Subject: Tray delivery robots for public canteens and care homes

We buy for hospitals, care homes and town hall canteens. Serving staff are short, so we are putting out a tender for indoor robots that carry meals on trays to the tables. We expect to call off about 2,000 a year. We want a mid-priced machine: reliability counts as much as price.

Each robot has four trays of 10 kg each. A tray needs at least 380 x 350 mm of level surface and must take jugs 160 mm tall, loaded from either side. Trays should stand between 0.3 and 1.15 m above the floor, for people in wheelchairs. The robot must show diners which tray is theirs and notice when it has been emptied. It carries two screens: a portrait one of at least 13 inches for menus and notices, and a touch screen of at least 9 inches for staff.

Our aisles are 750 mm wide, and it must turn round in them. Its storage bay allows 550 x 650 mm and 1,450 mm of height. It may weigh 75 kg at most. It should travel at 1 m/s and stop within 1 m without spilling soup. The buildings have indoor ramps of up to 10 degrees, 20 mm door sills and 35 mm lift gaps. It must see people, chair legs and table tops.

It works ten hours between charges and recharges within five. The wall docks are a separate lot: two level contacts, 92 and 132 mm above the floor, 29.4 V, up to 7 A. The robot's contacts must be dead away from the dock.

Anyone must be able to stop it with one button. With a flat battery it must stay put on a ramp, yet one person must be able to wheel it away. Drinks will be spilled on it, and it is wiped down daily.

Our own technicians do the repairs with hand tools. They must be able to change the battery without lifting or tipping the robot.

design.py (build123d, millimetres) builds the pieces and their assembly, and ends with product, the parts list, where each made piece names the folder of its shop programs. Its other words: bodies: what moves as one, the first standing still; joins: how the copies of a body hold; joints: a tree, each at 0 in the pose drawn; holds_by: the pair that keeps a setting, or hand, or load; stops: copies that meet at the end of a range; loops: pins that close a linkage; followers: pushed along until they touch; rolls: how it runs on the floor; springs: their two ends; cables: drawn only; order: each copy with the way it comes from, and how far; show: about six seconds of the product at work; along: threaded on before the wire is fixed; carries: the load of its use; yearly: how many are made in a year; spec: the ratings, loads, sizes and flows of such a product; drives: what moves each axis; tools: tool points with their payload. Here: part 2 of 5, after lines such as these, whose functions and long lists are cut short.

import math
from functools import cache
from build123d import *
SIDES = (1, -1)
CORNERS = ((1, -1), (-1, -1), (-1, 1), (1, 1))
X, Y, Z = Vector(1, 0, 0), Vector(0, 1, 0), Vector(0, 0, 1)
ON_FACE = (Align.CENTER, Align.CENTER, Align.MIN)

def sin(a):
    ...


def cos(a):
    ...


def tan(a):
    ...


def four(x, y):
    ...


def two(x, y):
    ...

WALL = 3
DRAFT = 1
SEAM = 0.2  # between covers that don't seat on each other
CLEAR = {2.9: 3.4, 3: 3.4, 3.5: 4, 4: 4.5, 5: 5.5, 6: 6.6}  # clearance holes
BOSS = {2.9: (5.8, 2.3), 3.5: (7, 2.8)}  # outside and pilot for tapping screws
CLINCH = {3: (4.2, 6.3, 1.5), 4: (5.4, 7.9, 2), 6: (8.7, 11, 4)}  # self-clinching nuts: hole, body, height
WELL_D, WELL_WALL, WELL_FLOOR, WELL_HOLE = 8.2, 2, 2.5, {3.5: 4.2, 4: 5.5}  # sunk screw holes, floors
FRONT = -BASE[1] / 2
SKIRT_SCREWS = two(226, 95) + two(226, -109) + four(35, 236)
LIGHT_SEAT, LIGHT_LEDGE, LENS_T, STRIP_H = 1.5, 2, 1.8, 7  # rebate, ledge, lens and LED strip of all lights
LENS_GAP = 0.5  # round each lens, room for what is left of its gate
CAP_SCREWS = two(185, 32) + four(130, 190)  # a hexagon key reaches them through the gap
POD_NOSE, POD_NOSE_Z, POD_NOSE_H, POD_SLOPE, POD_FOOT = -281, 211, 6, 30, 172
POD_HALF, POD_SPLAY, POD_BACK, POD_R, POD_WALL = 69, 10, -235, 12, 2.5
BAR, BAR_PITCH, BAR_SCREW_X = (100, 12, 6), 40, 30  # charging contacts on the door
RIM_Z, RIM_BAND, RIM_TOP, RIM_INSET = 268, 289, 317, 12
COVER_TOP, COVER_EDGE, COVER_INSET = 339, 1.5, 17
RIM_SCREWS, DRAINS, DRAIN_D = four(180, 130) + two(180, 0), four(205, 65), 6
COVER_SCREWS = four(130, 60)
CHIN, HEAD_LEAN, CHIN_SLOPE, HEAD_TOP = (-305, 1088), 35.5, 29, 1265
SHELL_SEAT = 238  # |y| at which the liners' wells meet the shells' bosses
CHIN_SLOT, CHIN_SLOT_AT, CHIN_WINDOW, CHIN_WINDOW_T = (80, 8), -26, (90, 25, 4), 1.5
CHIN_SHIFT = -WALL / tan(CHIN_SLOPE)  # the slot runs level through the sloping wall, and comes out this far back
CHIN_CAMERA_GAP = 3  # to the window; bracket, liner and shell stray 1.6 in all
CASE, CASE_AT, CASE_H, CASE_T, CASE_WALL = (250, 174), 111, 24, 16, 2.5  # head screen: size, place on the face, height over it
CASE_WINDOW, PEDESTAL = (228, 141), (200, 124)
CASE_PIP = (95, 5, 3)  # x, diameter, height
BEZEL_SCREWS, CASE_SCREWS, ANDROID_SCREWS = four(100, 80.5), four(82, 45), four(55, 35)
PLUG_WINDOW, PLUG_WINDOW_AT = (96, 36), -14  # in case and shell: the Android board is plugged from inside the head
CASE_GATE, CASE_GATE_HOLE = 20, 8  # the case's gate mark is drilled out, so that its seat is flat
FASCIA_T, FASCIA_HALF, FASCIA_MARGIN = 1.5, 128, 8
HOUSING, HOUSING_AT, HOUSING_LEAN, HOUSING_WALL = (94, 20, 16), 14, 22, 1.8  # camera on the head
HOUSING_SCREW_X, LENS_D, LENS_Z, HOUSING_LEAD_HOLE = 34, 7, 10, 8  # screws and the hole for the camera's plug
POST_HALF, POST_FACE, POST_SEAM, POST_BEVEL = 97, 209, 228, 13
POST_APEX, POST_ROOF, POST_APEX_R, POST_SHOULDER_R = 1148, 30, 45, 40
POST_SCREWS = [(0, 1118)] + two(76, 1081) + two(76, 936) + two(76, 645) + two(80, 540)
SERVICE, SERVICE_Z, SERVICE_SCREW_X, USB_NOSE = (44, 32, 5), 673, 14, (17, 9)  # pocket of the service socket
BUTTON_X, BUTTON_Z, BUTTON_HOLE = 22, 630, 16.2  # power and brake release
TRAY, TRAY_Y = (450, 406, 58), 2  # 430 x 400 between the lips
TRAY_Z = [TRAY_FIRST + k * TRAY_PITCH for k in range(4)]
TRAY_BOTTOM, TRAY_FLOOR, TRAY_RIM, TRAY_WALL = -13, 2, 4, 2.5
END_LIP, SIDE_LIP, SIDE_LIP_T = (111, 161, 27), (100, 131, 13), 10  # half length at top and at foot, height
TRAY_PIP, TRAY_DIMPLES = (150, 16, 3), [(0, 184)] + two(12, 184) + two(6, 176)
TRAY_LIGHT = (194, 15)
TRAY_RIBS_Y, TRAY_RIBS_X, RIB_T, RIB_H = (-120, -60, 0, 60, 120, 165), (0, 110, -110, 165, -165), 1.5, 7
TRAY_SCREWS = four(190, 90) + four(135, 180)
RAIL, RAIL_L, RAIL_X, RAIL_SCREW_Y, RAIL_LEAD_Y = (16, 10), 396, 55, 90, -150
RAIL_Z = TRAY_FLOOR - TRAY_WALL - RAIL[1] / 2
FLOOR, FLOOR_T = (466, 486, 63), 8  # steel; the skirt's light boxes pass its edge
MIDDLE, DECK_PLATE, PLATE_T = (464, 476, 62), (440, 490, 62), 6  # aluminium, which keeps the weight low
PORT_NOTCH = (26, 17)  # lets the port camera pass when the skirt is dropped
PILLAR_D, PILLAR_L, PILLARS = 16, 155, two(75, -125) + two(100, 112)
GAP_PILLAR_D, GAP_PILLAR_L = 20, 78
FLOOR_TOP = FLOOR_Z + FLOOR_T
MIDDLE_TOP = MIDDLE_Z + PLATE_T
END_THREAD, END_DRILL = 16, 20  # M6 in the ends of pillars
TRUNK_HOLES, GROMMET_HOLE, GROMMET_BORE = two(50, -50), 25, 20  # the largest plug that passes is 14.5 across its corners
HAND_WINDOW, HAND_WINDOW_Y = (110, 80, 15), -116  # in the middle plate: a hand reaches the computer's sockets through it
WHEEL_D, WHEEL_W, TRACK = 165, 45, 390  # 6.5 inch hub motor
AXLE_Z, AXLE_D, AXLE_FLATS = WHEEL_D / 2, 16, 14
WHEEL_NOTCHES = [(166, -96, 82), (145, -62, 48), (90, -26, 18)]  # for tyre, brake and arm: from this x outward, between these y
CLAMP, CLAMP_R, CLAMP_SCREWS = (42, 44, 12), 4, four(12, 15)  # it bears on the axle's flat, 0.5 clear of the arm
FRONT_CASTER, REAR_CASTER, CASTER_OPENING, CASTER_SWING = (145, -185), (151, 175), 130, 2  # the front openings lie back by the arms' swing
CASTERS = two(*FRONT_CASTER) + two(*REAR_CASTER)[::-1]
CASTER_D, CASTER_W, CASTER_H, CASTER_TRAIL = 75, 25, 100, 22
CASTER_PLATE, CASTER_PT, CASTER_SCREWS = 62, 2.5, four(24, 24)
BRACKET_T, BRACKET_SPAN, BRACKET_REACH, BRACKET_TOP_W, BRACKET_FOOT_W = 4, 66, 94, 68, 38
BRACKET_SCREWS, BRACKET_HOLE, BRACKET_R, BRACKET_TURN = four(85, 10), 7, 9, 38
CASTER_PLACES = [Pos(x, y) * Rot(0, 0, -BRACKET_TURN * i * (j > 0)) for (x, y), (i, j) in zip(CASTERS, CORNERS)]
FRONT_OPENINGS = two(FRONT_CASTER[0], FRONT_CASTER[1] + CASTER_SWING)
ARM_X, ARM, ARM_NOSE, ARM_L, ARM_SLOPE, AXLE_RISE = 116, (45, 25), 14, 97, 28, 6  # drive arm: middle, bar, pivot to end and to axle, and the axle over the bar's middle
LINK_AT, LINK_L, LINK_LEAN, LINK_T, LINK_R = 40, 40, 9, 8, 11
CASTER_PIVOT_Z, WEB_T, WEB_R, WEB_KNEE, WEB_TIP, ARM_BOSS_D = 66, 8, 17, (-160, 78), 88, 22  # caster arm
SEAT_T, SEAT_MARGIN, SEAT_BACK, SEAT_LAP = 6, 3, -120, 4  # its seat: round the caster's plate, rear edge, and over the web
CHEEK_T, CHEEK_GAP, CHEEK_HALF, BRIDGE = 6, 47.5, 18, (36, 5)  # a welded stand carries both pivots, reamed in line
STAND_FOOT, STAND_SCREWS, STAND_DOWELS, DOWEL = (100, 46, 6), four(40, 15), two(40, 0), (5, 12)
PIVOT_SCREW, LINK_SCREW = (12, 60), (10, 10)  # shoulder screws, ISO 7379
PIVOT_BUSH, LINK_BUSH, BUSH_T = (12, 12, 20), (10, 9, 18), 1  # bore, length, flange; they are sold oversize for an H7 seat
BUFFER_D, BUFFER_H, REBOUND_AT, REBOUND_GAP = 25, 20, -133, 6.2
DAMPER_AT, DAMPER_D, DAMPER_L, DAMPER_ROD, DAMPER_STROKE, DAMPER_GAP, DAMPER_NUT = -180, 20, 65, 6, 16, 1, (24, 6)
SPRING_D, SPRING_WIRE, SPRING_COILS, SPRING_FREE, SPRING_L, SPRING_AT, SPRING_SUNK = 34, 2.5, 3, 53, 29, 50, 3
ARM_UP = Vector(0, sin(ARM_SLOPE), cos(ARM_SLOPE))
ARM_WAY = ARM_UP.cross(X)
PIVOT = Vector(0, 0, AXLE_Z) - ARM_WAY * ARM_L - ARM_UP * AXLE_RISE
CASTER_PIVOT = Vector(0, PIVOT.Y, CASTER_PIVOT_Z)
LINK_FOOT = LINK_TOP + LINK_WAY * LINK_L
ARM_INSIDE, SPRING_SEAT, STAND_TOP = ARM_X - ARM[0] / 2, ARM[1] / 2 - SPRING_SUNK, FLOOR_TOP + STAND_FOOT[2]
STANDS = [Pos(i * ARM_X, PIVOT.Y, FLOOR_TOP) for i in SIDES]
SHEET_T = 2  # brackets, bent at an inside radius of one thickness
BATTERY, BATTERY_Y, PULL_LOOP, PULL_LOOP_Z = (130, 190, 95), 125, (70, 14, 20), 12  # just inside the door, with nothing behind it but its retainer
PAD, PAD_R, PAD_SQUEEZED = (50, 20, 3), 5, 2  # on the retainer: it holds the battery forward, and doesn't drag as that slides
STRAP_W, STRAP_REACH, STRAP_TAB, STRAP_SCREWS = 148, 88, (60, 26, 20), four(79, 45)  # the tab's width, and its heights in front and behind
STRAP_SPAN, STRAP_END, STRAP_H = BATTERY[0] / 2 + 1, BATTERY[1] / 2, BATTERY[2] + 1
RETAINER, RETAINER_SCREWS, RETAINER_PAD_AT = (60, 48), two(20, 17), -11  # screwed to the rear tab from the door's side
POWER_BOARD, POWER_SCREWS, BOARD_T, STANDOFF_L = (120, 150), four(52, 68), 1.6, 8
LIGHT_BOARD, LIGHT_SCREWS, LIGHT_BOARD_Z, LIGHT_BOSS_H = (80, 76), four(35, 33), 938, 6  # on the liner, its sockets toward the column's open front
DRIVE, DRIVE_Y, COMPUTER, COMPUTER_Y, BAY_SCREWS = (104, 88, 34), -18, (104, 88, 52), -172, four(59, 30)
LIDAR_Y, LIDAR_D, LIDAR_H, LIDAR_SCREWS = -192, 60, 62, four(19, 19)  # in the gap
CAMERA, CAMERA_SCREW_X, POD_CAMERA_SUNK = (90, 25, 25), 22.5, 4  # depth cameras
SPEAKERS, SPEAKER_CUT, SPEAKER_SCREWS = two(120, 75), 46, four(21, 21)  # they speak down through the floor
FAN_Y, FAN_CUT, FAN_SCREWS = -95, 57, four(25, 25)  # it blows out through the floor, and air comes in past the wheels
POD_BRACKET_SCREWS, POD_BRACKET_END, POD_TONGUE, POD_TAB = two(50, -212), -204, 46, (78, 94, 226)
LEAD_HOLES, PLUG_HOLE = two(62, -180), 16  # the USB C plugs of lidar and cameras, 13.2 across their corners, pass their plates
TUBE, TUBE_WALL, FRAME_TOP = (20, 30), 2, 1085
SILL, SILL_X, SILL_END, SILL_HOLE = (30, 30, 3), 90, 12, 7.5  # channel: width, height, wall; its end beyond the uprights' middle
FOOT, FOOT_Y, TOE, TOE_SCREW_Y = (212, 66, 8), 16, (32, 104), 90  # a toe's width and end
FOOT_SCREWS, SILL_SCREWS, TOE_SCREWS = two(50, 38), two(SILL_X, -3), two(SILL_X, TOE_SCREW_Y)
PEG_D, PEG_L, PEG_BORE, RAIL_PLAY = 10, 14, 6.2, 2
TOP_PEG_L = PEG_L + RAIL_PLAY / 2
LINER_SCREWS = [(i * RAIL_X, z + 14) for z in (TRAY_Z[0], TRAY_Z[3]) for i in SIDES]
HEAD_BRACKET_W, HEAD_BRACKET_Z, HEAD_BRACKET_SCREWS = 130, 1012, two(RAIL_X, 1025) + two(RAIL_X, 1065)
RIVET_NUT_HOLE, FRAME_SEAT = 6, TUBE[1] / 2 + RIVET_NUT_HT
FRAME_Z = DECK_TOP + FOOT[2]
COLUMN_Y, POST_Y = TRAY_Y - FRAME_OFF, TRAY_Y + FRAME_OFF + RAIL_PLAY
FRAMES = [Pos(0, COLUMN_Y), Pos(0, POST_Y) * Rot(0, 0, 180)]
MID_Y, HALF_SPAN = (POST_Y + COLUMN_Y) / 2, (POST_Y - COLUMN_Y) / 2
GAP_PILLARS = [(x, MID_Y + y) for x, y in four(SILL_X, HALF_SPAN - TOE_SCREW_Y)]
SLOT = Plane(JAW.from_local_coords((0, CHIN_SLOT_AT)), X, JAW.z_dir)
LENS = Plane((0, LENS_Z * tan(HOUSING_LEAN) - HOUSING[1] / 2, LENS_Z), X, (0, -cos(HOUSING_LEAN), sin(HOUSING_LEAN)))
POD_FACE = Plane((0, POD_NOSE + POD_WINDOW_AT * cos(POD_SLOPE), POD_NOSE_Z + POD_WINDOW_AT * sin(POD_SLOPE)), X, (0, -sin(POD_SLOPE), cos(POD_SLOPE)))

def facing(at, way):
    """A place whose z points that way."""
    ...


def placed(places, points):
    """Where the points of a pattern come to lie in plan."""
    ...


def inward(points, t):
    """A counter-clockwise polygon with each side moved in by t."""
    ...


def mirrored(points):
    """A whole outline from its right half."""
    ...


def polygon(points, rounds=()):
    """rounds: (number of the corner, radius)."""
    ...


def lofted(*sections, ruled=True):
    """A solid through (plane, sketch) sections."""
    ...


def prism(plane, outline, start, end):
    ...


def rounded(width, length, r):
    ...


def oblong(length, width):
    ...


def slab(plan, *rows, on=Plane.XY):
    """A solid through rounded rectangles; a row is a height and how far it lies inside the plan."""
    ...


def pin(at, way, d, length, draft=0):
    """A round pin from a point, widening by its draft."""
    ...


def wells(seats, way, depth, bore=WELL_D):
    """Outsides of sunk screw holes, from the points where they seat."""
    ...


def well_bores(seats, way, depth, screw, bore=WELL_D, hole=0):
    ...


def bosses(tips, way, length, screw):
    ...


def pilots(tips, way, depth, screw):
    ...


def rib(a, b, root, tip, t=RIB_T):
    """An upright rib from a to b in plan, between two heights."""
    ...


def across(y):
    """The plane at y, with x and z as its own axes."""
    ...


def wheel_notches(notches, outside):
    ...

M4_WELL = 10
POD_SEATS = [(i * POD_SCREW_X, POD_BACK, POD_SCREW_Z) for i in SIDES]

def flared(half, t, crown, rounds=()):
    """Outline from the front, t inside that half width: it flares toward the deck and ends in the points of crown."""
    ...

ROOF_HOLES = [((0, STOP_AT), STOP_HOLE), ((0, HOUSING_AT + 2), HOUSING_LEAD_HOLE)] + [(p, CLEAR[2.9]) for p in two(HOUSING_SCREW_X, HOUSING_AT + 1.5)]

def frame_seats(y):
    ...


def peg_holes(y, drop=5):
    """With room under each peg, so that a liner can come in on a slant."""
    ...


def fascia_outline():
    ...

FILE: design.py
def make_head_fascia():
    with BuildPart() as fascia:
        with BuildSketch():
            add(fascia_outline())
            for at, d in ROOF_HOLES:
                with Locations(at):
                    Circle(d / 2, mode=Mode.SUBTRACT)
        extrude(amount=FASCIA_T)
    return fascia.part


@cache
def housing_body(t=0):
    w, d, h = HOUSING
    low = -4 * bool(t)
    side = [(-d / 2 + low * tan(HOUSING_LEAN), low), (d / 2 - low * tan(3), low), (d / 2 - 0.5, h - 6), (d / 2 - 6, h), (h * tan(HOUSING_LEAN) - d / 2, h)]
    with BuildPart() as body:
        add(prism(Plane.YZ, polygon(inward(side, t), [] if t else [(2, 4), (3, 3), (4, 1.5)]), -w, w))
        add(prism(across(0), polygon(mirrored([(w / 2 - t + 0.2, -5), (w / 2 - t - 0.6, h + 2)])), -d, d), mode=Mode.INTERSECT)
    return body.part


def make_camera_housing(drilled=True):
    tips = [(*p, 0) for p in two(HOUSING_SCREW_X, 1.5)]
    with BuildPart() as room:
        add(housing_body(HOUSING_WALL))
        add(bosses(tips, Z, HOUSING[2], 2.9) + [pin(p, -Z, BOSS[2.9][0], 4) for p in tips], mode=Mode.SUBTRACT)
    with BuildPart() as housing:
        add(housing_body())
        add([room.part] + pilots(tips, Z, HOUSING[2] - 3, 2.9), mode=Mode.SUBTRACT)
        if drilled:
            with Locations(LENS):
                Cylinder(LENS_D / 2, 3 * HOUSING_WALL, mode=Mode.SUBTRACT)
    return housing.part


@cache
def bezel_body(t=0):
    return slab((*CASE, 4), (CASE_H - CASE_T - bool(t), t), (CASE_H - t, t + 0.4))


BACK_TOP = CASE_H - CASE_T + CASE_WALL


def bezel_window():
    return slab((*CASE_WINDOW, 1.5), (CASE_H - CASE_WALL - 1, 0.3), (CASE_H + 1, -0.9))


def make_screen_bezel():
    tips = [(*p, BACK_TOP) for p in BEZEL_SCREWS]
    with BuildPart() as bezel:
        add(bezel_body())
        chamfer(bezel.edges().group_by(Axis.Z)[-1], 1)
        add(bezel_body(CASE_WALL), mode=Mode.SUBTRACT)
        add(bosses(tips, Z, CASE_H - BACK_TOP - 1, 2.9))
        add([rib((x, y + math.copysign(2, y)), (x, math.copysign(CASE[1] / 2 - 1.5, y)), CASE_H - 2, BACK_TOP + 1, 2) for x, y in BEZEL_SCREWS])
        add(pilots(tips, Z, CASE_H - CASE_WALL - BACK_TOP, 2.9), mode=Mode.SUBTRACT)
        add(bezel_window(), mode=Mode.SUBTRACT)
        add(pin((CASE_PIP[0], -CASE[1] / 2, CASE_H - CASE_T), Z, CASE_PIP[1], CASE_PIP[2], -3))
    return bezel.part


@cache
def pedestal_body(t=0):
    return slab((*PEDESTAL, 10), (t, t + 1.5), (CASE_H - CASE_T + 1 + 2 * t, t))


ANDROID_Z, CASE_BOSS_H = 8, 12
TOUCH, TOUCH_T, TAPE_T, TAPE_W, TAPE_R = (CASE_WINDOW[0] + 8, CASE_WINDOW[1] + 8), 4.5, 0.5, 3.5, 2
TAPE_Z = CASE_H - CASE_WALL - TAPE_T
LEDGE_Z = TAPE_Z - TOUCH_T - 0.7 * TAPE_T  # a ledge and a second, squeezed tape carry the display from behind


def make_screen_back(drilled=True):
    mounts, posts = [(*p, 0) for p in CASE_SCREWS], [(*p, ANDROID_Z) for p in ANDROID_SCREWS]
    with BuildPart() as back:
        add(slab((*CASE, 4), (CASE_H - CASE_T, CASE_WALL + 0.4), (BACK_TOP, CASE_WALL + 0.3)))
        add(pedestal_body())
        add(slab((*TOUCH, 4), (BACK_TOP - 1, 0.6), (LEDGE_Z, 0.75)))
        add([pedestal_body(CASE_WALL), slab((*TOUCH, 4), (BACK_TOP, TAPE_W - 0.6), (LEDGE_Z + 1, TAPE_W - 0.75))], mode=Mode.SUBTRACT)
        add(bosses([(*p, CASE_BOSS_H) for p in CASE_SCREWS], -Z, CASE_BOSS_H - 1, 3.5) + bosses(posts, -Z, ANDROID_Z - 1, 2.9))
        add(pilots(mounts, Z, CASE_BOSS_H + 1, 3.5) + pilots(posts, -Z, ANDROID_Z - 1, 2.9), mode=Mode.SUBTRACT)
        with Locations(*[(*p, BACK_TOP) for p in BEZEL_SCREWS]):
            Hole(CLEAR[2.9] / 2, CASE_WALL + 1)
        with BuildSketch():
            with Locations((0, PLUG_WINDOW_AT)):
                RectangleRounded(*PLUG_WINDOW, 4)
        extrude(amount=CASE_WALL, mode=Mode.SUBTRACT)
        if drilled:
            add(pin((0, CASE_GATE, 0), Z, CASE_GATE_HOLE, CASE_WALL), mode=Mode.SUBTRACT)
    return back.part


# ---------------------------------------------------------------- rear post

@cache
def post_body(t=0):
    def outline(less):
        apex = POST_APEX - less / cos(POST_ROOF)
        shoulder = (POST_HALF - less, apex - (POST_HALF - less) * tan(POST_ROOF))
        rounds = [(p, POST_SHOULDER_R - less) for p in two(*shoulder)] + [((0, apex), POST_APEX_R - less)]
        return flared(POST_HALF, less, [shoulder, (0, apex)], rounds)

    plan = [(POST_HALF - less, y) for y, less in ((POST_FACE, POST_BEVEL), (POST_SEAM - 3, 0.1), (POST_SEAM, 0), (-FRONT - POST_BEVEL, 0.3), (-FRONT, POST_BEVEL))]
    return lofted(*[(across(y), outline(POST_HALF - x)) for x, y in inward(mirrored(plan), t)[:len(plan)]])


POST_SEATS = [(x, SHELL_SEAT, z) for x, z in POST_SCREWS]
POST_LINER_SEATS = frame_seats(POST_Y - FRAME_SEAT)
POCKET = Plane((0, POST_FACE + SERVICE[2], SERVICE_Z), X, -Y)


def before_post_seam():
    return prism(Plane.YZ, polygon([(0, COVER_TOP + 0.3), (POST_SEAM - SEAM, COVER_TOP + 0.3), (POST_SEAM - SEAM, 1200), (0, 1200)]), -300, 300)


def service_pocket(t=0):
    """The socket's pocket, grown by t."""
    return slab((*SERVICE[:2], 3), (-t, 0.5 - t), (SERVICE[2] + (-1 if t else 1), -t), on=POCKET)


def make_post_liner():
    with BuildPart() as liner:
        add(post_body())
        add(post_body(WALL), mode=Mode.SUBTRACT)
        add(before_post_seam(), mode=Mode.INTERSECT)
        add(wells(POST_SEATS, -Y, SHELL_SEAT - POST_FACE - 1) + wells(POST_LINER_SEATS, -Y, 5, M4_WELL))
        add(service_pocket(WELL_FLOOR))
        add(service_pocket(), mode=Mode.SUBTRACT)
        add(well_bores(POST_SEATS, -Y, 40, 3.5) + well_bores(POST_LINER_SEATS, -Y, 9, 4, M4_WELL) + peg_holes(POST_FACE), mode=Mode.SUBTRACT)
        with BuildSketch(POCKET):
            RectangleRounded(*USB_NOSE, 0.5)
            with Locations(*two(SERVICE_SCREW_X, 0)):
                Circle(CLEAR[3] / 2)
        extrude(amount=-WELL_FLOOR, mode=Mode.SUBTRACT)
    return liner.part


def behind_post_seam():
    """The shell stands on the deck cover's rear slope and on the rim."""
    crest = -FRONT - COVER_INSET + 0.5
    return prism(Plane.YZ, polygon([(POST_SEAM, COVER_TOP + 0.9), (crest, COVER_TOP + 0.3), (-FRONT - 1, RIM_TOP + 0.5), (300, RIM_TOP - 2), (300, 1200), (POST_SEAM, 1200)]), -300, 300)


def make_post_shell(drilled=True):
    with BuildPart() as shell:
        add(post_body())
        add(post_body(WALL), mode=Mode.SUBTRACT)
        add(behind_post_seam(), mode=Mode.INTERSECT)
        add(bosses(POST_SEATS, Y, -FRONT - SHELL_SEAT - 1, 3.5))
        add(pilots(POST_SEATS, Y, 14, 3.5), mode=Mode.SUBTRACT)
        if drilled:
            add([pin((x, 1 - FRONT, z), -Y, BUTTON_HOLE, WALL + 2) for x, z in two(BUTTON_X, BUTTON_Z)], mode=Mode.SUBTRACT)
    return shell.part


# ---------------------------------------------------------------- trays

TRAY_UNDER = TRAY_FLOOR - TRAY_WALL
LIP_X = TRAY[0] / 2 - SIDE_LIP_T
LENS_SEAT = TRAY[0] / 2 - 1.7
LED_X = LIP_X + TRAY_WALL + 0.2
RAIL_ROOM = RAIL[0] / 2 + 0.3


def tray_slab(t, bottom, top, lean=1):
    return slab(TRAY, *[(z, t + lean * (z - TRAY_FLOOR) * tan(DRAFT)) for z in (bottom, top)])


def lip_outline(lip, t=0):
    top, foot, height = lip
    low = TRAY_RIM - 5
    points = inward(mirrored([(foot + 5 * (foot - top) / (height - TRAY_RIM), low), (top, height)]), t)
    return polygon([(x, min(z, low) if z < TRAY_RIM else z) for x, z in points], [(1, 25), (2, 25)])


def lip_room(side, t):
    """The hollow of a side lip, t inside its faces."""
    inner, outer = side * (LIP_X + t + 0.2), side * (TRAY[0] / 2 - 0.3 - t * WALL / TRAY_WALL)
    with BuildPart() as room:
        add(prism(Plane.YZ, lip_outline(SIDE_LIP, t), min(inner, outer) - 1, max(inner, outer) + 1))
        add(prism(across(0), polygon([(inner, -2), (outer, -2), (outer - side * 0.25, SIDE_LIP[2]), (inner + side * 0.25, SIDE_LIP[2])][::side]), WALL - SIDE_LIP[1], SIDE_LIP[1] - WALL), mode=Mode.INTERSECT)
    return room.part


def light_window(side):
    """Rebate and opening for a light bar."""
    plane = Plane((side * LENS_SEAT, 0, 0), Y, X * side)
    with BuildPart() as window:
        add(prism(plane, oblong(*TRAY_LIGHT), 0, 80))
        add(prism(plane, oblong(*[v - 2 * LIGHT_LEDGE for v in TRAY_LIGHT]), -2.2, 1))
    return window.part


def tray_notches():
    """For the pegs in both ends and for the leads in the front."""
    def notch(x, j, half, top):
        return prism(across(j * TRAY[1] / 2), polygon([(x + half + 0.8, TRAY_BOTTOM - 1), (x + half, top), (x - half, top), (x - half - 0.8, TRAY_BOTTOM - 1)]), -5, 5)
    return [notch(i * RAIL_X, j, PEG_D / 2 + 0.5, TRAY_UNDER) for i, j in CORNERS] + [notch(0, -1, 4, TRAY_UNDER - 1)]


def make_tray():
    with BuildPart() as crest:
        add(prism(Plane.XY, polygon(four(300, 300)[::-1]), TRAY_BOTTOM, TRAY_RIM))
        add([prism(across(0), lip_outline(END_LIP), -300, 300), prism(Plane.YZ, lip_outline(SIDE_LIP), -300, 300)])
        add(prism(across(TRAY[1] / 2), polygon([(TRAY_PIP[0] + u * TRAY_PIP[1], TRAY_RIM + v) for u, v in ((0.8, -1), (1.8, -1), (1.7, TRAY_PIP[2]), (0.9, TRAY_PIP[2]))]), -5, 20))
    with BuildPart() as basin:
        add(tray_slab(WALL + 0.4, TRAY_FLOOR, END_LIP[2] + 1, lean=-1))
        for side in SIDES:
            add(prism(across(0), polygon([(side * LIP_X, 0), (side * 300, 0), (side * 300, 30), (side * (LIP_X + 0.5), 30)][::side]), -SIDE_LIP[1], SIDE_LIP[1]), mode=Mode.SUBTRACT)
    with BuildPart() as room:
        add(tray_slab(WALL + 0.3, TRAY_BOTTOM - 1, TRAY_UNDER))
        add([lip_room(side, TRAY_WALL) for side in SIDES])
        spans = [(RAIL_ROOM - RAIL_X, RAIL_X - RAIL_ROOM), (RAIL_X + RAIL_ROOM, LIP_X + 1), (-LIP_X - 1, -RAIL_X - RAIL_ROOM)]
        ribs = [rib((max(a, -LIP_X + 12 * (y > 130) - 1), y), (min(b, LIP_X - 12 * (y > 130) + 1), y), TRAY_UNDER + 0.5, TRAY_UNDER - RIB_H) for y in TRAY_RIBS_Y for a, b in spans]
        ribs += [rib((x, TRAY_RIBS_Y[0]), (x, TRAY_RIBS_Y[-1]), TRAY_UNDER + 0.5, TRAY_UNDER - RIB_H + 1) for x in TRAY_RIBS_X]
        ribs += [rib((side * (LED_X - 1), -123), (side * (LED_X - 1), 123), TRAY_UNDER + 0.5, TRAY_UNDER - RIB_H - 1, 2) for side in SIDES]  # these carry the LED bars
        tips = [(*p, TRAY_BOTTOM + TRAY_WALL) for p in TRAY_SCREWS]
        add(ribs + bosses(tips, Z, RAIL[1] + 1, 2.9), mode=Mode.SUBTRACT)
    with BuildPart() as tray:
        add(tray_slab(0.3, TRAY_BOTTOM, END_LIP[2] + 0.5))
        add(crest.part, mode=Mode.INTERSECT)
        add([basin.part, room.part] + [light_window(side) for side in SIDES] + pilots(tips, Z, RAIL[1], 2.9), mode=Mode.SUBTRACT)
        add(tray_notches(), mode=Mode.SUBTRACT)
        with Locations(*[(*p, TRAY_FLOOR) for p in TRAY_DIMPLES]):
            Hole(2, 0.5)
    return tray.part


def make_light_bar():
    with BuildPart() as bar:
        with BuildSketch():
            SlotOverall(*[v - 2 * LENS_GAP for v in TRAY_LIGHT])
        extrude(amount=LENS_T)
        chamfer(bar.edges().group_by(Axis.Z)[-1], 0.4)
        with BuildSketch():  # a rim that centres it in the opening
            SlotOverall(*[v - 2 * LIGHT_LEDGE - 0.3 for v in TRAY_LIGHT])
            SlotOverall(*[v - 2 * LIGHT_LEDGE - 2.7 for v in TRAY_LIGHT], mode=Mode.SUBTRACT)
        extrude(amount=-1.4)
    return bar.part


# ---------------------------------------------------------------- chassis plates and brackets

# Each plate's holes: plain ones by diameter, tapped ones by thread
BATTERY_PLACE, BAYS = Pos(0, BATTERY_Y, FLOOR_TOP), [Pos(0, y, FLOOR_TOP) for y in (DRIVE_Y, COMPUTER_Y)]
FLOOR_HOLES = [(PILLARS, CLEAR[6]), (SPEAKERS, SPEAKER_CUT), ([(0, FAN_Y)], FAN_CUT)]
FLOOR_TAPS = [(placed(CASTER_PLACES[2:], BRACKET_SCREWS) + placed(STANDS, STAND_SCREWS), 6), (placed([BATTERY_PLACE], STRAP_SCREWS), 5),
              (SKIRT_SCREWS + placed(BAYS, BAY_SCREWS) + placed([Pos(0, FAN_Y)], FAN_SCREWS), 4), (placed([Pos(*p) for p in SPEAKERS], SPEAKER_SCREWS), 3)]
FLOOR_DOWELS, DOWEL_SEAT = placed(STANDS, STAND_DOWELS), DOWEL[0] - 0.02
MIDDLE_HOLES = [(PILLARS + GAP_PILLARS, CLEAR[6] + 0.4), (CAP_SCREWS, CLEAR[4]), (TRUNK_HOLES + LEAD_HOLES, GROMMET_HOLE), ([(0, LIDAR_Y)], PLUG_HOLE)]
MIDDLE_TAPS, LIDAR_HOLES = [(POD_BRACKET_SCREWS, 4)], placed([Pos(0, LIDAR_Y)], LIDAR_SCREWS)
DECK_HOLES = [(GAP_PILLARS, CLEAR[6] + 0.4), (RIM_SCREWS, CLEAR[3.5] + 1), (TRUNK_HOLES, GROMMET_HOLE), (placed(FRAMES, FOOT_SCREWS + SILL_SCREWS), CLINCH[6][0])]
DECK_TAPS = [(COVER_SCREWS, 4)]


def plate(outline, t, holes):
    with BuildPart() as part:
        with BuildSketch():
            add(outline)
            for points, d in holes:
                with Locations(*points):
                    Circle(d / 2, mode=Mode.SUBTRACT)
        extrude(amount=t)
    return part.part


def floor_outline():
    with BuildSketch() as outline:
        RectangleRounded(*FLOOR)
        add(wheel_notches(WHEEL_NOTCHES, FLOOR[0]), mode=Mode.SUBTRACT)
        with Locations(*[(x, y - CASTER_OPENING / 2) for x, y in FRONT_OPENINGS]):
            SlotOverall(2 * CASTER_OPENING, CASTER_OPENING, rotation=90, mode=Mode.SUBTRACT)
        with Locations(*CASTERS[2:]):
            Circle(CASTER_OPENING / 2, mode=Mode.SUBTRACT)
            Rectangle(CASTER_OPENING / 2, CASTER_OPENING, align=(Align.CENTER, Align.MIN), mode=Mode.SUBTRACT)
        with Locations((0, -FLOOR[1] / 2)):
            RectangleRounded(PORT_NOTCH[0], 2 * PORT_NOTCH[1], 6, mode=Mode.SUBTRACT)
    return outline.sketch


def middle_outline():
    with BuildSketch() as outline:
        RectangleRounded(*MIDDLE)
        with Locations((0, -MIDDLE[1] / 2)):  # room for the pod's camera
            RectangleRounded(2 * POD_TONGUE + 4, 14, 3, mode=Mode.SUBTRACT)
        with Locations((0, HAND_WINDOW_Y)):
            RectangleRounded(*HAND_WINDOW, mode=Mode.SUBTRACT)
    return outline.sketch


def make_floor_plate():
    return plate(floor_outline(), FLOOR_T, FLOOR_HOLES + FLOOR_TAPS + [(FLOOR_DOWELS, DOWEL_SEAT)])


def make_middle_plate():
    return plate(middle_outline(), PLATE_T, MIDDLE_HOLES + MIDDLE_TAPS + [(LIDAR_HOLES, CLEAR[3])])


def make_deck_plate():
    return plate(rounded(*DECK_PLATE), PLATE_T, DECK_HOLES + DECK_TAPS)


def folded(points, t):
    """Section of a bent sheet: points run along one face, the metal lies to their left, bends are one thickness inside."""
    p = [Vector(q) for q in points]
    normals = [Z.cross(b - a).normalized() for a, b in zip(p, p[1:])]
    moves = [normals[0]] + [(m + n) / (1 + m.dot(n)) for m, n in zip(normals, normals[1:])] + [normals[-1]]
    other = [tuple(q + m * t)[:2] for q, m in zip(p, moves)]
    rounds = []
    for k in range(1, len(p) - 1):
        left = normals[k - 1].cross(normals[k]).Z > 0
        rounds += [(k, 2 * t if left else t), (2 * len(p) - 1 - k, t if left else 2 * t)]
    return polygon(list(points) + other[::-1], rounds)


def hat(span, height, reach):
    return [(-reach, 0), (-span, 0), (-span, height), (span, height), (span, 0), (reach, 0)]


BRACKET_LINE = hat(BRACKET_SPAN, CASTER_H - FLOOR_TOP, BRACKET_REACH)
BRACKET_WAIST = (36, 54)  # the top narrows to the legs' width between these

def make_caster_bracket():
    half = [(BRACKET_WAIST[0], BRACKET_TOP_W / 2), (BRACKET_WAIST[1], BRACKET_FOOT_W / 2), (BRACKET_REACH, BRACKET_FOOT_W / 2)]
    plan = mirrored([(x, -y) for x, y in half] + half[::-1])
    with BuildPart() as bracket:
        add(prism(across(0), folded(BRACKET_LINE, BRACKET_T), -50, 50))
        add(prism(Plane.XY, polygon(plan, [(k, BRACKET_R) for k in (2, 3, 8, 9)]), -1, 100), mode=Mode.INTERSECT)
        for points, z in ((BRACKET_SCREWS, BRACKET_T), (CASTER_SCREWS, CASTER_H - FLOOR_TOP + BRACKET_T)):
            with Locations(*[(*p, z) for p in points]):
                Hole(BRACKET_HOLE / 2, BRACKET_T)
    return bracket.part


STRAP_LINE = hat(STRAP_SPAN, STRAP_H, STRAP_REACH)
RETAINER_Y, RETAINER_Z = STRAP_END + PAD_SQUEEZED, STRAP_H + STRAP_TAB[2] - RETAINER[1] / 2
STRAP_TAB_LINE = [(-STRAP_END, STRAP_H - STRAP_TAB[1]), (-STRAP_END, STRAP_H), (RETAINER_Y, STRAP_H), (RETAINER_Y, STRAP_H + STRAP_TAB[2])]
STRAP_HOLE, STANDOFF_D = 6.5, CLINCH[3][0]  # M5 screws and M3 self-clinching standoffs and nuts


def make_battery_strap():
    with BuildPart() as strap:
        add(prism(across(0), folded(STRAP_LINE, SHEET_T), -STRAP_W / 2, STRAP_W / 2))
        add(prism(Plane.YZ, folded(STRAP_TAB_LINE, SHEET_T), -STRAP_TAB[0] / 2, STRAP_TAB[0] / 2))
        for points, z, d in ((STRAP_SCREWS, SHEET_T, STRAP_HOLE), (POWER_SCREWS, STRAP_H + SHEET_T, STANDOFF_D)):
            with Locations(*[(*p, z) for p in points]):
                Hole(d / 2, SHEET_T)
        add([pin((x, RETAINER_Y, RETAINER_Z + z), -Y, CLINCH[4][0], SHEET_T) for x, z in RETAINER_SCREWS], mode=Mode.SUBTRACT)
    return strap.part


def make_battery_retainer():
    return plate(rounded(*RETAINER, 4), SHEET_T, [(RETAINER_SCREWS, CLEAR[4] + 0.5)])


def make_battery_pad():
    return plate(rounded(*PAD[:2], PAD_R), PAD[2], [])


def camera_seat(window, sunk, along=0):
    """The plane on which a depth camera sits, behind its window."""
    return Plane(window.from_local_coords((0, along, -sunk - CAMERA[2])), X, window.z_dir)


def on_side(plane, along):
    return tuple(plane.from_local_coords((0, along)))[1:]


POD_CAMERA, CHIN_CAMERA = camera_seat(POD_FACE, POD_CAMERA_SUNK), camera_seat(SLOT, WALL + CHIN_WINDOW_T + CHIN_CAMERA_GAP, CHIN_SHIFT / 2)
CAMERA_HOLES = [(two(CAMERA_SCREW_X, 0), CLEAR[3]), ([(0, 0)], PLUG_HOLE)]
POD_KNEE = (MIDDLE_TOP + SHEET_T - POD_CAMERA.origin.Z) / sin(POD_SLOPE)
POD_TONGUE_LINE = [(POD_BRACKET_END, MIDDLE_TOP + SHEET_T), on_side(POD_CAMERA, POD_KNEE), on_side(POD_CAMERA, -11)]
POD_TAB_LINE = [(POD_BRACKET_END, MIDDLE_TOP + SHEET_T), (POD_BACK + SHEET_T, MIDDLE_TOP + SHEET_T), (POD_BACK + SHEET_T, POD_TAB[2])]
POD_RELIEF, LIDAR_NOTCH, POD_BRACKET_HOLE = -229, (34, -224), 5


def camera_holes(seat):
    return [pin(seat.from_local_coords((*p, 1)), -seat.z_dir, d, SHEET_T + 2) for points, d in CAMERA_HOLES for p in points]


def make_pod_bracket():
    with BuildPart() as bracket:
        add(prism(Plane.YZ, folded(POD_TONGUE_LINE, SHEET_T), -POD_TONGUE, POD_TONGUE))
        add([prism(Plane.YZ, folded(POD_TAB_LINE, SHEET_T), *sorted((i * POD_TAB[0], i * POD_TAB[1]))) for i in SIDES])
        with BuildSketch(Plane.XY.offset(MIDDLE_TOP)):
            add(polygon(mirrored([(POD_TAB[1], POD_RELIEF), (POD_TAB[1], POD_BRACKET_END)])))
        extrude(amount=SHEET_T)
        with BuildSketch(Plane.XY.offset(MIDDLE_TOP)):
            add(polygon(mirrored([LIDAR_NOTCH, (LIDAR_NOTCH[0], 0)])))
            with Locations(*POD_BRACKET_SCREWS):
                Circle(POD_BRACKET_HOLE / 2)
        extrude(amount=SHEET_T, mode=Mode.SUBTRACT)
        add(camera_holes(POD_CAMERA) + [pin(Vector(p) - Y, Y, STANDOFF_D, SHEET_T + 2) for p in POD_SEATS], mode=Mode.SUBTRACT)
    return bracket.part


HEAD_BRACKET_Y = COLUMN_Y - FRAME_SEAT - SHEET_T
CHIN_KNEE = (CHIN_CAMERA.origin.Y - HEAD_BRACKET_Y) / cos(CHIN_SLOPE)
HEAD_BRACKET_LINE = [on_side(CHIN_CAMERA, 11), on_side(CHIN_CAMERA, CHIN_KNEE), (HEAD_BRACKET_Y, HEAD_BRACKET_Z)]
HEAD_BRACKET_HOLES = [(HEAD_BRACKET_SCREWS, CLEAR[4] + 1)]


def make_head_bracket():
    with BuildPart() as bracket:
        add(prism(Plane.YZ, folded(HEAD_BRACKET_LINE, SHEET_T), -HEAD_BRACKET_W / 2, HEAD_BRACKET_W / 2))
        add(camera_holes(CHIN_CAMERA), mode=Mode.SUBTRACT)
        for points, d in HEAD_BRACKET_HOLES:
            add([pin((x, HEAD_BRACKET_Y - 1, z), Y, d, SHEET_T + 2) for x, z in points], mode=Mode.SUBTRACT)
    return bracket.part


# ---------------------------------------------------------------- pillars and suspension

END_CHAMFER = 0.5


def tapped_rod(d, length):
    """A round bar, tapped M6 in both ends."""
    with BuildPart() as rod:
        Cylinder(d / 2, length, align=ON_FACE)
        chamfer(rod.edges().filter_by(GeomType.CIRCLE), END_CHAMFER)
        with Locations(Plane.XY.offset(length), facing((0, 0, 0), -Z)):
            Hole(6 / 2, END_THREAD)
            Hole(5 / 2, END_DRILL)
    return rod.part


def make_pillar():
    return tapped_rod(PILLAR_D, PILLAR_L)


def make_gap_pillar():
    return tapped_rod(GAP_PILLAR_D, GAP_PILLAR_L)


def ring(outer, bore, length):
    with BuildPart() as part:
        with BuildSketch():
            Circle(outer / 2)
            Circle(bore / 2, mode=Mode.SUBTRACT)
        extrude(amount=length)
    return part.part


AXLE_SEAT, AXLE_SLOT, ARM_END = AXLE_RISE - AXLE_FLATS / 2, AXLE_D + 0.2, ARM_L + CLAMP[1] / 2
PIVOT_SEAT, LINK_SEAT = PIVOT_BUSH[0] + 2 * BUSH_T, LINK_BUSH[0] + 2 * BUSH_T
LINK_THREAD, LINK_CORE, LINK_THREAD_L, SPRING_POCKET = 8, 6.8, 16, SPRING_D + 1


def make_drive_arm():
    """Origin on the pivot, y toward the axle. It is tapped for the link on both sides, and so fits left and right."""
    with BuildPart() as arm:
        with Locations((0, (ARM_END - ARM_NOSE) / 2)):
            Box(ARM[0], ARM_END + ARM_NOSE, ARM[1])
        with Locations(facing((0, 0, 0), X)):
            Cylinder(PIVOT_SEAT / 2, ARM[0], mode=Mode.SUBTRACT)
        chamfer(arm.edges().filter_by(GeomType.CIRCLE), BUSH_T)
        with Locations((0, ARM_L, AXLE_SEAT)):
            Box(ARM[0], AXLE_SLOT, ARM[1], align=ON_FACE, mode=Mode.SUBTRACT)
        with Locations(*[(x, ARM_L + y) for x, y in CLAMP_SCREWS]):
            Hole(6 / 2)
        with Locations((0, SPRING_AT, ARM[1] / 2)):
            Hole(SPRING_POCKET / 2, SPRING_SUNK)
        with Locations(*[facing((i * ARM[0] / 2, LINK_AT, 0), X * i) for i in SIDES]):
            Hole(LINK_THREAD / 2, LINK_THREAD_L)
            Hole(LINK_CORE / 2)
    return arm.part


def make_axle_clamp():
    return plate(rounded(*CLAMP[:2], CLAMP_R), CLAMP[2], [(CLAMP_SCREWS, CLEAR[6])])


def seen(point):
    """A point as seen from the side."""
    return point.Y, point.Z


def web_outline():
    """Seen from the side, in the robot's y and z."""
    front, (y, z), (tail_y, tail_z) = FRONT_CASTER[1] - CASTER_PLATE / 2, seen(CASTER_PIVOT), seen(LINK_FOOT)
    points = [(front, CASTER_H), (front, WEB_TIP), WEB_KNEE, (y - 2, z - WEB_R), (tail_y + LINK_R, tail_z - LINK_R + 1), (tail_y + LINK_R, tail_z + LINK_R - 3), (y + 4, z + WEB_R), (SEAT_BACK, CASTER_H)]
    return polygon(points, [(1, 4), (3, WEB_R), (4, 8), (5, LINK_R)])


WEB_HOLE = ARM_BOSS_D + 0.2


def make_caster_web():
    return plate(web_outline(), WEB_T, [([seen(CASTER_PIVOT)], WEB_HOLE), ([seen(LINK_FOOT)], LINK_THREAD)])


def seat_outline():
    """About the left caster's axis; the right arm takes it turned over."""
    inside, reach, back = ARM_INSIDE - SEAT_LAP - FRONT_CASTER[0], CASTER_PLATE / 2 + SEAT_MARGIN, SEAT_BACK - FRONT_CASTER[1]
    return polygon([(inside, -reach), (reach, -reach), (reach, reach), (-8, back), (inside, back)], [(k, 6) for k in range(5)])


def make_caster_seat():
    return plate(seat_outline(), SEAT_T, [(CASTER_SCREWS, BRACKET_HOLE)])


def make_arm_boss():
    with BuildPart() as boss:
        add(ring(ARM_BOSS_D, PIVOT_SEAT, ARM[0]))
        chamfer(boss.edges().filter_by(GeomType.CIRCLE).group_by(SortBy.RADIUS)[0], BUSH_T)
    return boss.part


LINK_EYES = two(LINK_L / 2, 0)


def make_link():
    with BuildPart() as link:
        add(plate(oblong(LINK_L + 2 * LINK_R, 2 * LINK_R), LINK_T, [(LINK_EYES, LINK_SEAT)]))
        chamfer(link.edges().group_by(Axis.Z)[-1].filter_by(GeomType.CIRCLE).group_by(SortBy.RADIUS)[0], BUSH_T)
    return link.part


BUMP_SEAT = PIVOT + ARM_WAY * SPRING_AT + ARM_UP * (SPRING_SEAT + SPRING_L)
REBOUND_SEAT = Vector(0, REBOUND_AT, CASTER_H + SEAT_T + REBOUND_GAP + BUFFER_H)
CHEEK_LAP, CHEEK_CROOK = 4, 123  # room for the welds round each bridge, and over link and caster seat
DAMPER_Y, DAMPER_HOLE = DAMPER_AT - REBOUND_AT, DAMPER_D + 0.5  # on the front bridge, from its buffer


def cheek_outline():
    """Seen from the side, in the robot's y and z: a post with a horn for each bridge."""
    front, back = PIVOT.Y - CHEEK_HALF, PIVOT.Y + CHEEK_HALF
    tip, low, high = BRIDGE[0] / 2 + CHEEK_LAP, -CHEEK_LAP, BRIDGE[1] + CHEEK_LAP
    rear_horn = [seen(BUMP_SEAT + ARM_WAY * u + ARM_UP * v) for u, v in ((tip, low), (tip, high), (-tip, high))]
    front_horn = [(DAMPER_AT - tip, REBOUND_SEAT.Z + v) for v in (high, low)]
    points = [(front, STAND_TOP), (back, STAND_TOP), (back, CHEEK_CROOK), (BUMP_SEAT.Y - 3, CHEEK_CROOK), *rear_horn, *front_horn, (front, CHEEK_CROOK)]
    return polygon(points, [(k, 3 if k in (4, 5, 7, 8) else 8) for k in range(2, len(points))])


CHEEK_HOLES = [seen(PIVOT), seen(CASTER_PIVOT)]


def make_stand_cheek():
    return plate(cheek_outline(), CHEEK_T, [(CHEEK_HOLES, PIVOT_SCREW[0])])


DOWEL_HOLE = DOWEL[0] + 0.1


def make_stand_foot():
    return plate(rounded(*STAND_FOOT[:2], 4), STAND_FOOT[2], [(STAND_SCREWS, BRACKET_HOLE), (STAND_DOWELS, DOWEL_HOLE)])


def make_stand_bridge():
    return plate(polygon(four(CHEEK_GAP / 2, BRIDGE[0] / 2)[::-1]), BRIDGE[1], [([(0, 0)], CLEAR[6])])


def make_damper_bridge():
    outline = polygon(mirrored([(CHEEK_GAP / 2, DAMPER_Y - BRIDGE[0] / 2), (CHEEK_GAP / 2, BRIDGE[0] / 2)]))
    return plate(outline, BRIDGE[1], [([(0, 0)], CLEAR[6]), ([(0, DAMPER_Y)], DAMPER_HOLE)])


def make_spring():
    return ring(SPRING_D, SPRING_D - 2 * SPRING_WIRE, SPRING_L)  # the room that the coil takes as fitted


# ---------------------------------------------------------------- frames and tray rails

UPRIGHT_L, CROSSBAR_L, TUBE_R = FRAME_TOP - FRAME_Z, 2 * RAIL_X - TUBE[0], 3
# Side (1: toward the trays), height, diameter. The tray bolts go in through the outer wall.
UPRIGHT_HOLES = [(side, z + RAIL_Z - FRAME_Z, d) for z in TRAY_Z for side, d in ((1, PEG_BORE + 0.3), (-1, 11))]
UPRIGHT_HOLES += [(side, z - FRAME_Z, RIVET_NUT_HOLE) for side, screws in ((1, LINER_SCREWS), (-1, HEAD_BRACKET_SCREWS)) for x, z in screws if x > 0]
VENT_D = 4  # lets the air out in welding


def tube(length):
    with BuildPart() as part:
        with BuildSketch():
            RectangleRounded(*TUBE, TUBE_R)
            RectangleRounded(*[v - 2 * TUBE_WALL for v in TUBE], TUBE_R - TUBE_WALL, mode=Mode.SUBTRACT)
        extrude(amount=length)
    return part.part


def make_upright():
    with BuildPart() as upright:
        add(tube(UPRIGHT_L))
        add([pin((0, 0, z), Y * side, d, TUBE[1]) for side, z, d in UPRIGHT_HOLES], mode=Mode.SUBTRACT)
    return upright.part


def make_crossbar():
    with BuildPart() as crossbar:
        add(tube(CROSSBAR_L))
        add(pin((0, 0, CROSSBAR_L / 2), -Y, VENT_D, TUBE[1]), mode=Mode.SUBTRACT)
    return crossbar.part


def make_tray_peg():
    return ring(PEG_D, PEG_BORE, PEG_L)


def make_top_peg():
    return ring(PEG_D, PEG_BORE, TOP_PEG_L)


FOOT_HOLES = [(FOOT_SCREWS + SILL_SCREWS + TOE_SCREWS, SILL_HOLE), (two(RAIL_X, 0), 8)]  # bolts, and drains for the uprights


def foot_outline():
    half, heel, instep = FOOT[0] / 2, FOOT_Y - FOOT[1] / 2, FOOT_Y + FOOT[1] / 2
    points = mirrored([(half, heel), (half, TOE[1]), (half - TOE[0], TOE[1]), (half - TOE[0], instep)])
    return polygon(points, [(k, 10) for k in range(len(points))])


def make_frame_foot():
    return plate(foot_outline(), FOOT[2], FOOT_HOLES)


SILL_L, SILL_HOLES = 2 * (HALF_SPAN + SILL_END), [j * (HALF_SPAN - screws[0][1]) for screws in (SILL_SCREWS, TOE_SCREWS) for j in SIDES]


def make_sill():
    """Its length lies along x, and its back on z = 0."""
    width, height, wall = SILL
    with BuildPart() as sill:
        with BuildSketch(Plane.YZ):
            Rectangle(width, height, align=(Align.CENTER, Align.MIN))
            with Locations((0, wall)):
                Rectangle(width - 2 * wall, height, align=(Align.CENTER, Align.MIN), mode=Mode.SUBTRACT)
        extrude(amount=SILL_L / 2, both=True)
        with Locations(*[(x, 0, wall) for x in SILL_HOLES]):
            Hole(SILL_HOLE / 2)
    return sill.part


RAIL_THREAD, RAIL_DRILL, RAIL_LEAD_HOLE = 16, 20, 5


def make_tray_rail():
    with BuildPart() as rail:
        Box(RAIL[0], RAIL_L, RAIL[1])
        with Locations(*[facing((0, j * RAIL_L / 2, 0), Y * j) for j in SIDES]):
            Hole(5 / 2, RAIL_THREAD)
            Hole(4.2 / 2, RAIL_DRILL)
        with Locations((0, RAIL_SCREW_Y), (0, -RAIL_SCREW_Y)):
            Hole(4 / 2)
        with Locations(*[facing((0, j * RAIL_LEAD_Y, 0), X) for j in SIDES]):
            Hole(RAIL_LEAD_HOLE / 2)
    return rail.part


def make_tray_underside():
    """It lies on the rails' undersides and carries the tray's overhang by the eight bosses."""
    with BuildSketch() as outline:
        RectangleRounded(*[v - 2 * WALL - 1.6 for v in TRAY[:2]], TRAY[2] - WALL - 0.8)
        with Locations(*four(RAIL_X, RAIL_L / 2 + PEG_D / 2 - 1)):  # the pegs pass as the tray is set down
            RectangleRounded(RAIL[0], PEG_D, 1, mode=Mode.SUBTRACT)
    return plate(outline.sketch, TRAY_WALL, [(TRAY_SCREWS, CLEAR[2.9] + 0.4), (four(RAIL_X, RAIL_SCREW_Y), CLEAR[4] + 0.5)])


def make_charging_bar():
    with BuildPart() as bar:
        Box(*BAR, align=ON_FACE)
        with GridLocations(BAR_SCREW_X, 0, 3, 1):
            Hole(4 / 2)
    return bar.part


# ---------------------------------------------------------------- circuit boards, bare

BOARD_HOLE, BOARD_R = 3.2, 3
POWER_PLUGS = {"battery": (32, 65), "drive": (-2, 65), "charge": (-34, 65), "cable charge": (15, 65), "battery data": (53, 44), "dock": (-53, 52), "stop": (-53, 32), "buttons": (-53, 8),
               "right lights": (-53, -48), "left lights": (53, -48), "computer": (-39, -68), "control": (-22, -68), "monitor": (2, -68), "fan": (23, -68), "trunk": (37, -68)}
LIGHT_COLUMNS = (-22.5, 22.5, -7.5, 7.5)  # of the four trays
LIGHT_PLUGS = {"trunk": (-21, 31), "head": (0, 31), **{f"{kind} {k}": (x + dx, y) for kind, dx, y in (("bars", 0, -11), ("sensor", 4, -25)) for k, x in enumerate(LIGHT_COLUMNS, 1)}}


def make_power_board():
    return plate(rounded(*POWER_BOARD, BOARD_R), BOARD_T, [(POWER_SCREWS, BOARD_HOLE)])


def make_light_board():
    return plate(rounded(*LIGHT_BOARD, BOARD_R), BOARD_T, [(LIGHT_SCREWS, BOARD_HOLE)])


# ---------------------------------------------------------------- bought: 6.5 inch hub motor, z outward from the tyre's middle

HUB_R, MAGNET_R, STATOR_R, STACK, POLES, SLOTS = 64, (55, 58), (30, 54.4), 32, 30, 27
YOKE_R = MAGNET_R[1] + 3.5  # a steel ring behind the magnets closes their flux
TOOTH_W, SLOT_R, SLOT_MOUTH, SLOT_LINER = 5.5, (36.5, 51.5), 2, 0.25  # the teeth have parallel sides
HUB_ROOM, HUB_WALL, HUB_NOSE = STACK / 2 + 2.5, 4, (20, -35)  # the cover's nose is splined for the brake's disc
BRAKE_R, BRAKE_Z, DISC_R, DISC_Z, DISC_T = 47, (-47, -24.5), 40, -31, 3
BRAKE_LEVER, BRAKE_CABLE = (18, 16, 12), (0, 53, -36)  # housing of its hand release on the rim, and where the cable enters that
BEARING = (17, 35, 10)  # 6003
BEARING_Z = (11, -21)
AXLE_SHOULDER = ARM_X + ARM[0] / 2 - TRACK / 2
AXLE_END = AXLE_SHOULDER - ARM[0] - 1


def turned(points, rounds=()):
    """A half section of (radius, z), turned about z."""
    with BuildPart() as part:
        revolve((Plane.XZ * polygon(points, rounds)).face(), Axis.Z)
    return part.part


def make_hub_axle():
    with BuildPart() as axle:
        r = BEARING[0] / 2
        add(turned([(4, AXLE_END), (AXLE_D / 2, AXLE_END), (AXLE_D / 2, AXLE_SHOULDER), (r, AXLE_SHOULDER), (r, -11), (11, -11), (11, 11), (r, 11), (r, 21), (0, 21), (0, 0), (4, 0)]))
        with Locations(*[(0, j * (AXLE_FLATS / 2 + 2), AXLE_END) for j in SIDES]):
            Box(20, 4, AXLE_SHOULDER - AXLE_END, align=ON_FACE, mode=Mode.SUBTRACT)
    return axle.part


def hub_slots(liner=0):
    """The room between the stator's teeth, inside a liner."""
    with BuildSketch() as slots:
        Circle(SLOT_R[1] - liner)
        Circle(SLOT_R[0] + liner, mode=Mode.SUBTRACT)
        with PolarLocations(sum(SLOT_R) / 2, SLOTS, 180 / SLOTS):
            Rectangle(STATOR_R[1] - STATOR_R[0], TOOTH_W + 2 * liner, mode=Mode.SUBTRACT)
    return slots.sketch


def make_hub_stator():
    slots = hub_slots()
    with BuildPart() as stator:
        with BuildSketch():
            Circle(STATOR_R[1])
            Circle(STATOR_R[0], mode=Mode.SUBTRACT)
            add(slots, mode=Mode.SUBTRACT)
            with PolarLocations(53, SLOTS):
                Rectangle(4, SLOT_MOUTH, mode=Mode.SUBTRACT)
        extrude(amount=STACK / 2, both=True)
        add(Pos(0, 0, -3) * ring(2 * STATOR_R[0], 22, 6))
    return stator.part


def make_hub_winding():
    slots = hub_slots(SLOT_LINER)
    with BuildPart() as winding:
        extrude(slots, amount=STACK / 2, both=True)
        add([Pos(0, 0, z) * ring(104, 72, 2) for z in (STACK / 2, -STACK / 2 - 2)])
    return winding.part


def make_hub_encoder():
    return turned([(11, -9), (22, -9), (22, BOARD_T - 9), (11, BOARD_T - 9)])


def make_hub_magnets():
    with BuildPart() as magnets:  # thirty magnets as one notched ring
        with BuildSketch():
            Circle(MAGNET_R[1])
            Circle(MAGNET_R[0], mode=Mode.SUBTRACT)
            with PolarLocations(MAGNET_R[0], POLES):
                Rectangle(4, 1, mode=Mode.SUBTRACT)
        extrude(amount=STACK / 2, both=True)
    return magnets.part


def make_hub_yoke():
    return turned([(MAGNET_R[1], -HUB_ROOM), (YOKE_R, -HUB_ROOM), (YOKE_R, HUB_ROOM), (MAGNET_R[1], HUB_ROOM)])


def make_hub_shell():
    seat, outside = BEARING[1] / 2, HUB_ROOM + HUB_WALL
    return turned([(0, 24), (14, 24), (14, 21), (seat, 21), (seat, 11), (24, 11), (24, HUB_ROOM), (YOKE_R, HUB_ROOM), (YOKE_R, -HUB_ROOM), (HUB_R, -HUB_ROOM), (HUB_R, outside), (30, outside), (24, 27), (0, 27)])


def make_hub_cover():
    seat, outside = BEARING[1] / 2, -HUB_ROOM - HUB_WALL
    return turned([(14, HUB_NOSE[1]), HUB_NOSE, (HUB_NOSE[0], -24), (26, outside), (HUB_R, outside), (HUB_R, -HUB_ROOM), (24, -HUB_ROOM), (24, -11), (seat, -11), (seat, -21), (14, -21)])


def make_hub_brake():
    """Coil, springs, armature, counterplate and hand release lever, keyed to the axle; as one piece."""
    bore, nose, (back, front), low, high = BEARING[0] / 2, HUB_NOSE[0] + 1, BRAKE_Z, DISC_Z - 0.2, DISC_Z + DISC_T + 0.2
    with BuildPart() as brake:
        add(turned([(bore, back), (BRAKE_R, back), (BRAKE_R, front), (nose, front), (nose, high), (DISC_R + 1, high), (DISC_R + 1, low), (nose, low), (nose, HUB_NOSE[1] - 0.5), (bore, HUB_NOSE[1] - 0.5)], [(1, 2)]))
        with Locations(BRAKE_CABLE):
            Box(*BRAKE_LEVER)
    return brake.part


def make_hub_brake_disc():
    return ring(2 * DISC_R, 2 * HUB_NOSE[0], DISC_T)


def make_hub_seal():
    return ring(28, BEARING[0] + 0.1, 3)


def make_bearing_inner_ring():
    return ring(22.8, BEARING[0], BEARING[2])


def make_bearing_outer_ring():
    return ring(BEARING[1], 22.9, BEARING[2])


def make_tyre():
    r, w = WHEEL_D / 2, WHEEL_W / 2
    grooves = [(r - deep, z + dz) for z in (-10, 0, 10) for deep, dz in ((0, -1.2), (2.5, -0.8), (2.5, 0.8), (0, 1.2))]
    return turned([(HUB_R, -w), (r, -w), *grooves, (r, w), (HUB_R, w)], [(1, 8), (len(grooves) + 2, 8)])


# ---------------------------------------------------------------- bought: casters, z = 0 at the top of the plate, trailing toward +y

CASTER_RACE, CASTER_RH, CASTER_T, CASTER_HUB, CASTER_AXLE, KING_PIN = 46, 9, 2.5, 32, 8, 10
CASTER_CROWN = -CASTER_PT - CASTER_RH
CASTER_CENTRE = Vector(0, CASTER_TRAIL, CASTER_D / 2 - CASTER_H)


def make_caster_plate():
    with BuildPart() as top:
        add(Pos(0, 0, -CASTER_PT) * plate(rounded(CASTER_PLATE, CASTER_PLATE, 6), CASTER_PT, [(CASTER_SCREWS, CLEAR[6])]))
        race, under = CASTER_CROWN + CASTER_RH / 2 + 0.2, CASTER_CROWN - CASTER_T - 0.2
        add(turned([(0, under - 2), (7, under - 2), (8, under), (KING_PIN / 2, under), (KING_PIN / 2, race), (CASTER_RACE / 2 - 2, race), (CASTER_RACE / 2 - 6, -CASTER_PT), (0, -CASTER_PT)]))
    return top.part


def make_caster_fork():
    with BuildPart() as fork:
        with BuildSketch(Plane.XZ):
            with Locations((0, CASTER_CROWN - CASTER_H)):
                RectangleRounded(CASTER_HUB + 2 * CASTER_T, 2 * CASTER_H, 2.5 * CASTER_T)
                RectangleRounded(CASTER_HUB, 2 * CASTER_H - 2 * CASTER_T, 1.5 * CASTER_T, mode=Mode.SUBTRACT)
        extrude(amount=CASTER_D, both=True)
        y, z, r = CASTER_TRAIL, CASTER_CENTRE.Z, CASTER_RACE / 2
        side = [(-r, CASTER_CROWN), (-r, CASTER_CROWN - 9), (y - 6, z - 11), (y + 14, z - 11), (r, CASTER_CROWN)]
        add(prism(Plane.YZ, polygon(side, [(2, 10), (3, 10)]), -30, 30), mode=Mode.INTERSECT)
        with Locations((0, 0, CASTER_CROWN)):
            Cone(r, r - 2, CASTER_RH / 2, align=ON_FACE)
            Cylinder(KING_PIN / 2 + 0.1, 3 * CASTER_RH, mode=Mode.SUBTRACT)
        with Locations(facing(CASTER_CENTRE, X)):
            Cylinder(CASTER_AXLE / 2, CASTER_HUB + 2 * CASTER_T + 2)
        for i in SIDES:
            with BuildSketch(Plane(CASTER_CENTRE + X * i * (CASTER_HUB / 2 + CASTER_T), Y, X * i)):
                RegularPolygon(6.5, 6, major_radius=False)
            extrude(amount=5)
    return fork.part


def make_caster_wheel():
    r, w, hub = CASTER_D / 2, CASTER_W / 2, CASTER_HUB / 2 - 0.2
    half = [(CASTER_AXLE / 2 + 0.1, hub), (10, hub), (10, 6), (25, 6), (25, w), (r, w)]
    return turned([(x, -z) for x, z in half] + half[::-1], [(5, 4), (6, 4)])


# ---------------------------------------------------------------- bought: electrics

def make_battery():
    with BuildPart() as pack:
        Box(*BATTERY, align=ON_FACE)
        fillet(pack.edges(), 4)
        with BuildSketch(Plane.XY.offset(PULL_LOOP_Z)):
            with Locations((0, BATTERY[1] / 2)):
                RectangleRounded(PULL_LOOP[0], 2 * PULL_LOOP[1], 8)
                RectangleRounded(PULL_LOOP[0] - 3, 2 * PULL_LOOP[1] - 3, 6.5, mode=Mode.SUBTRACT)
        extrude(amount=PULL_LOOP[2])
    return pack.part
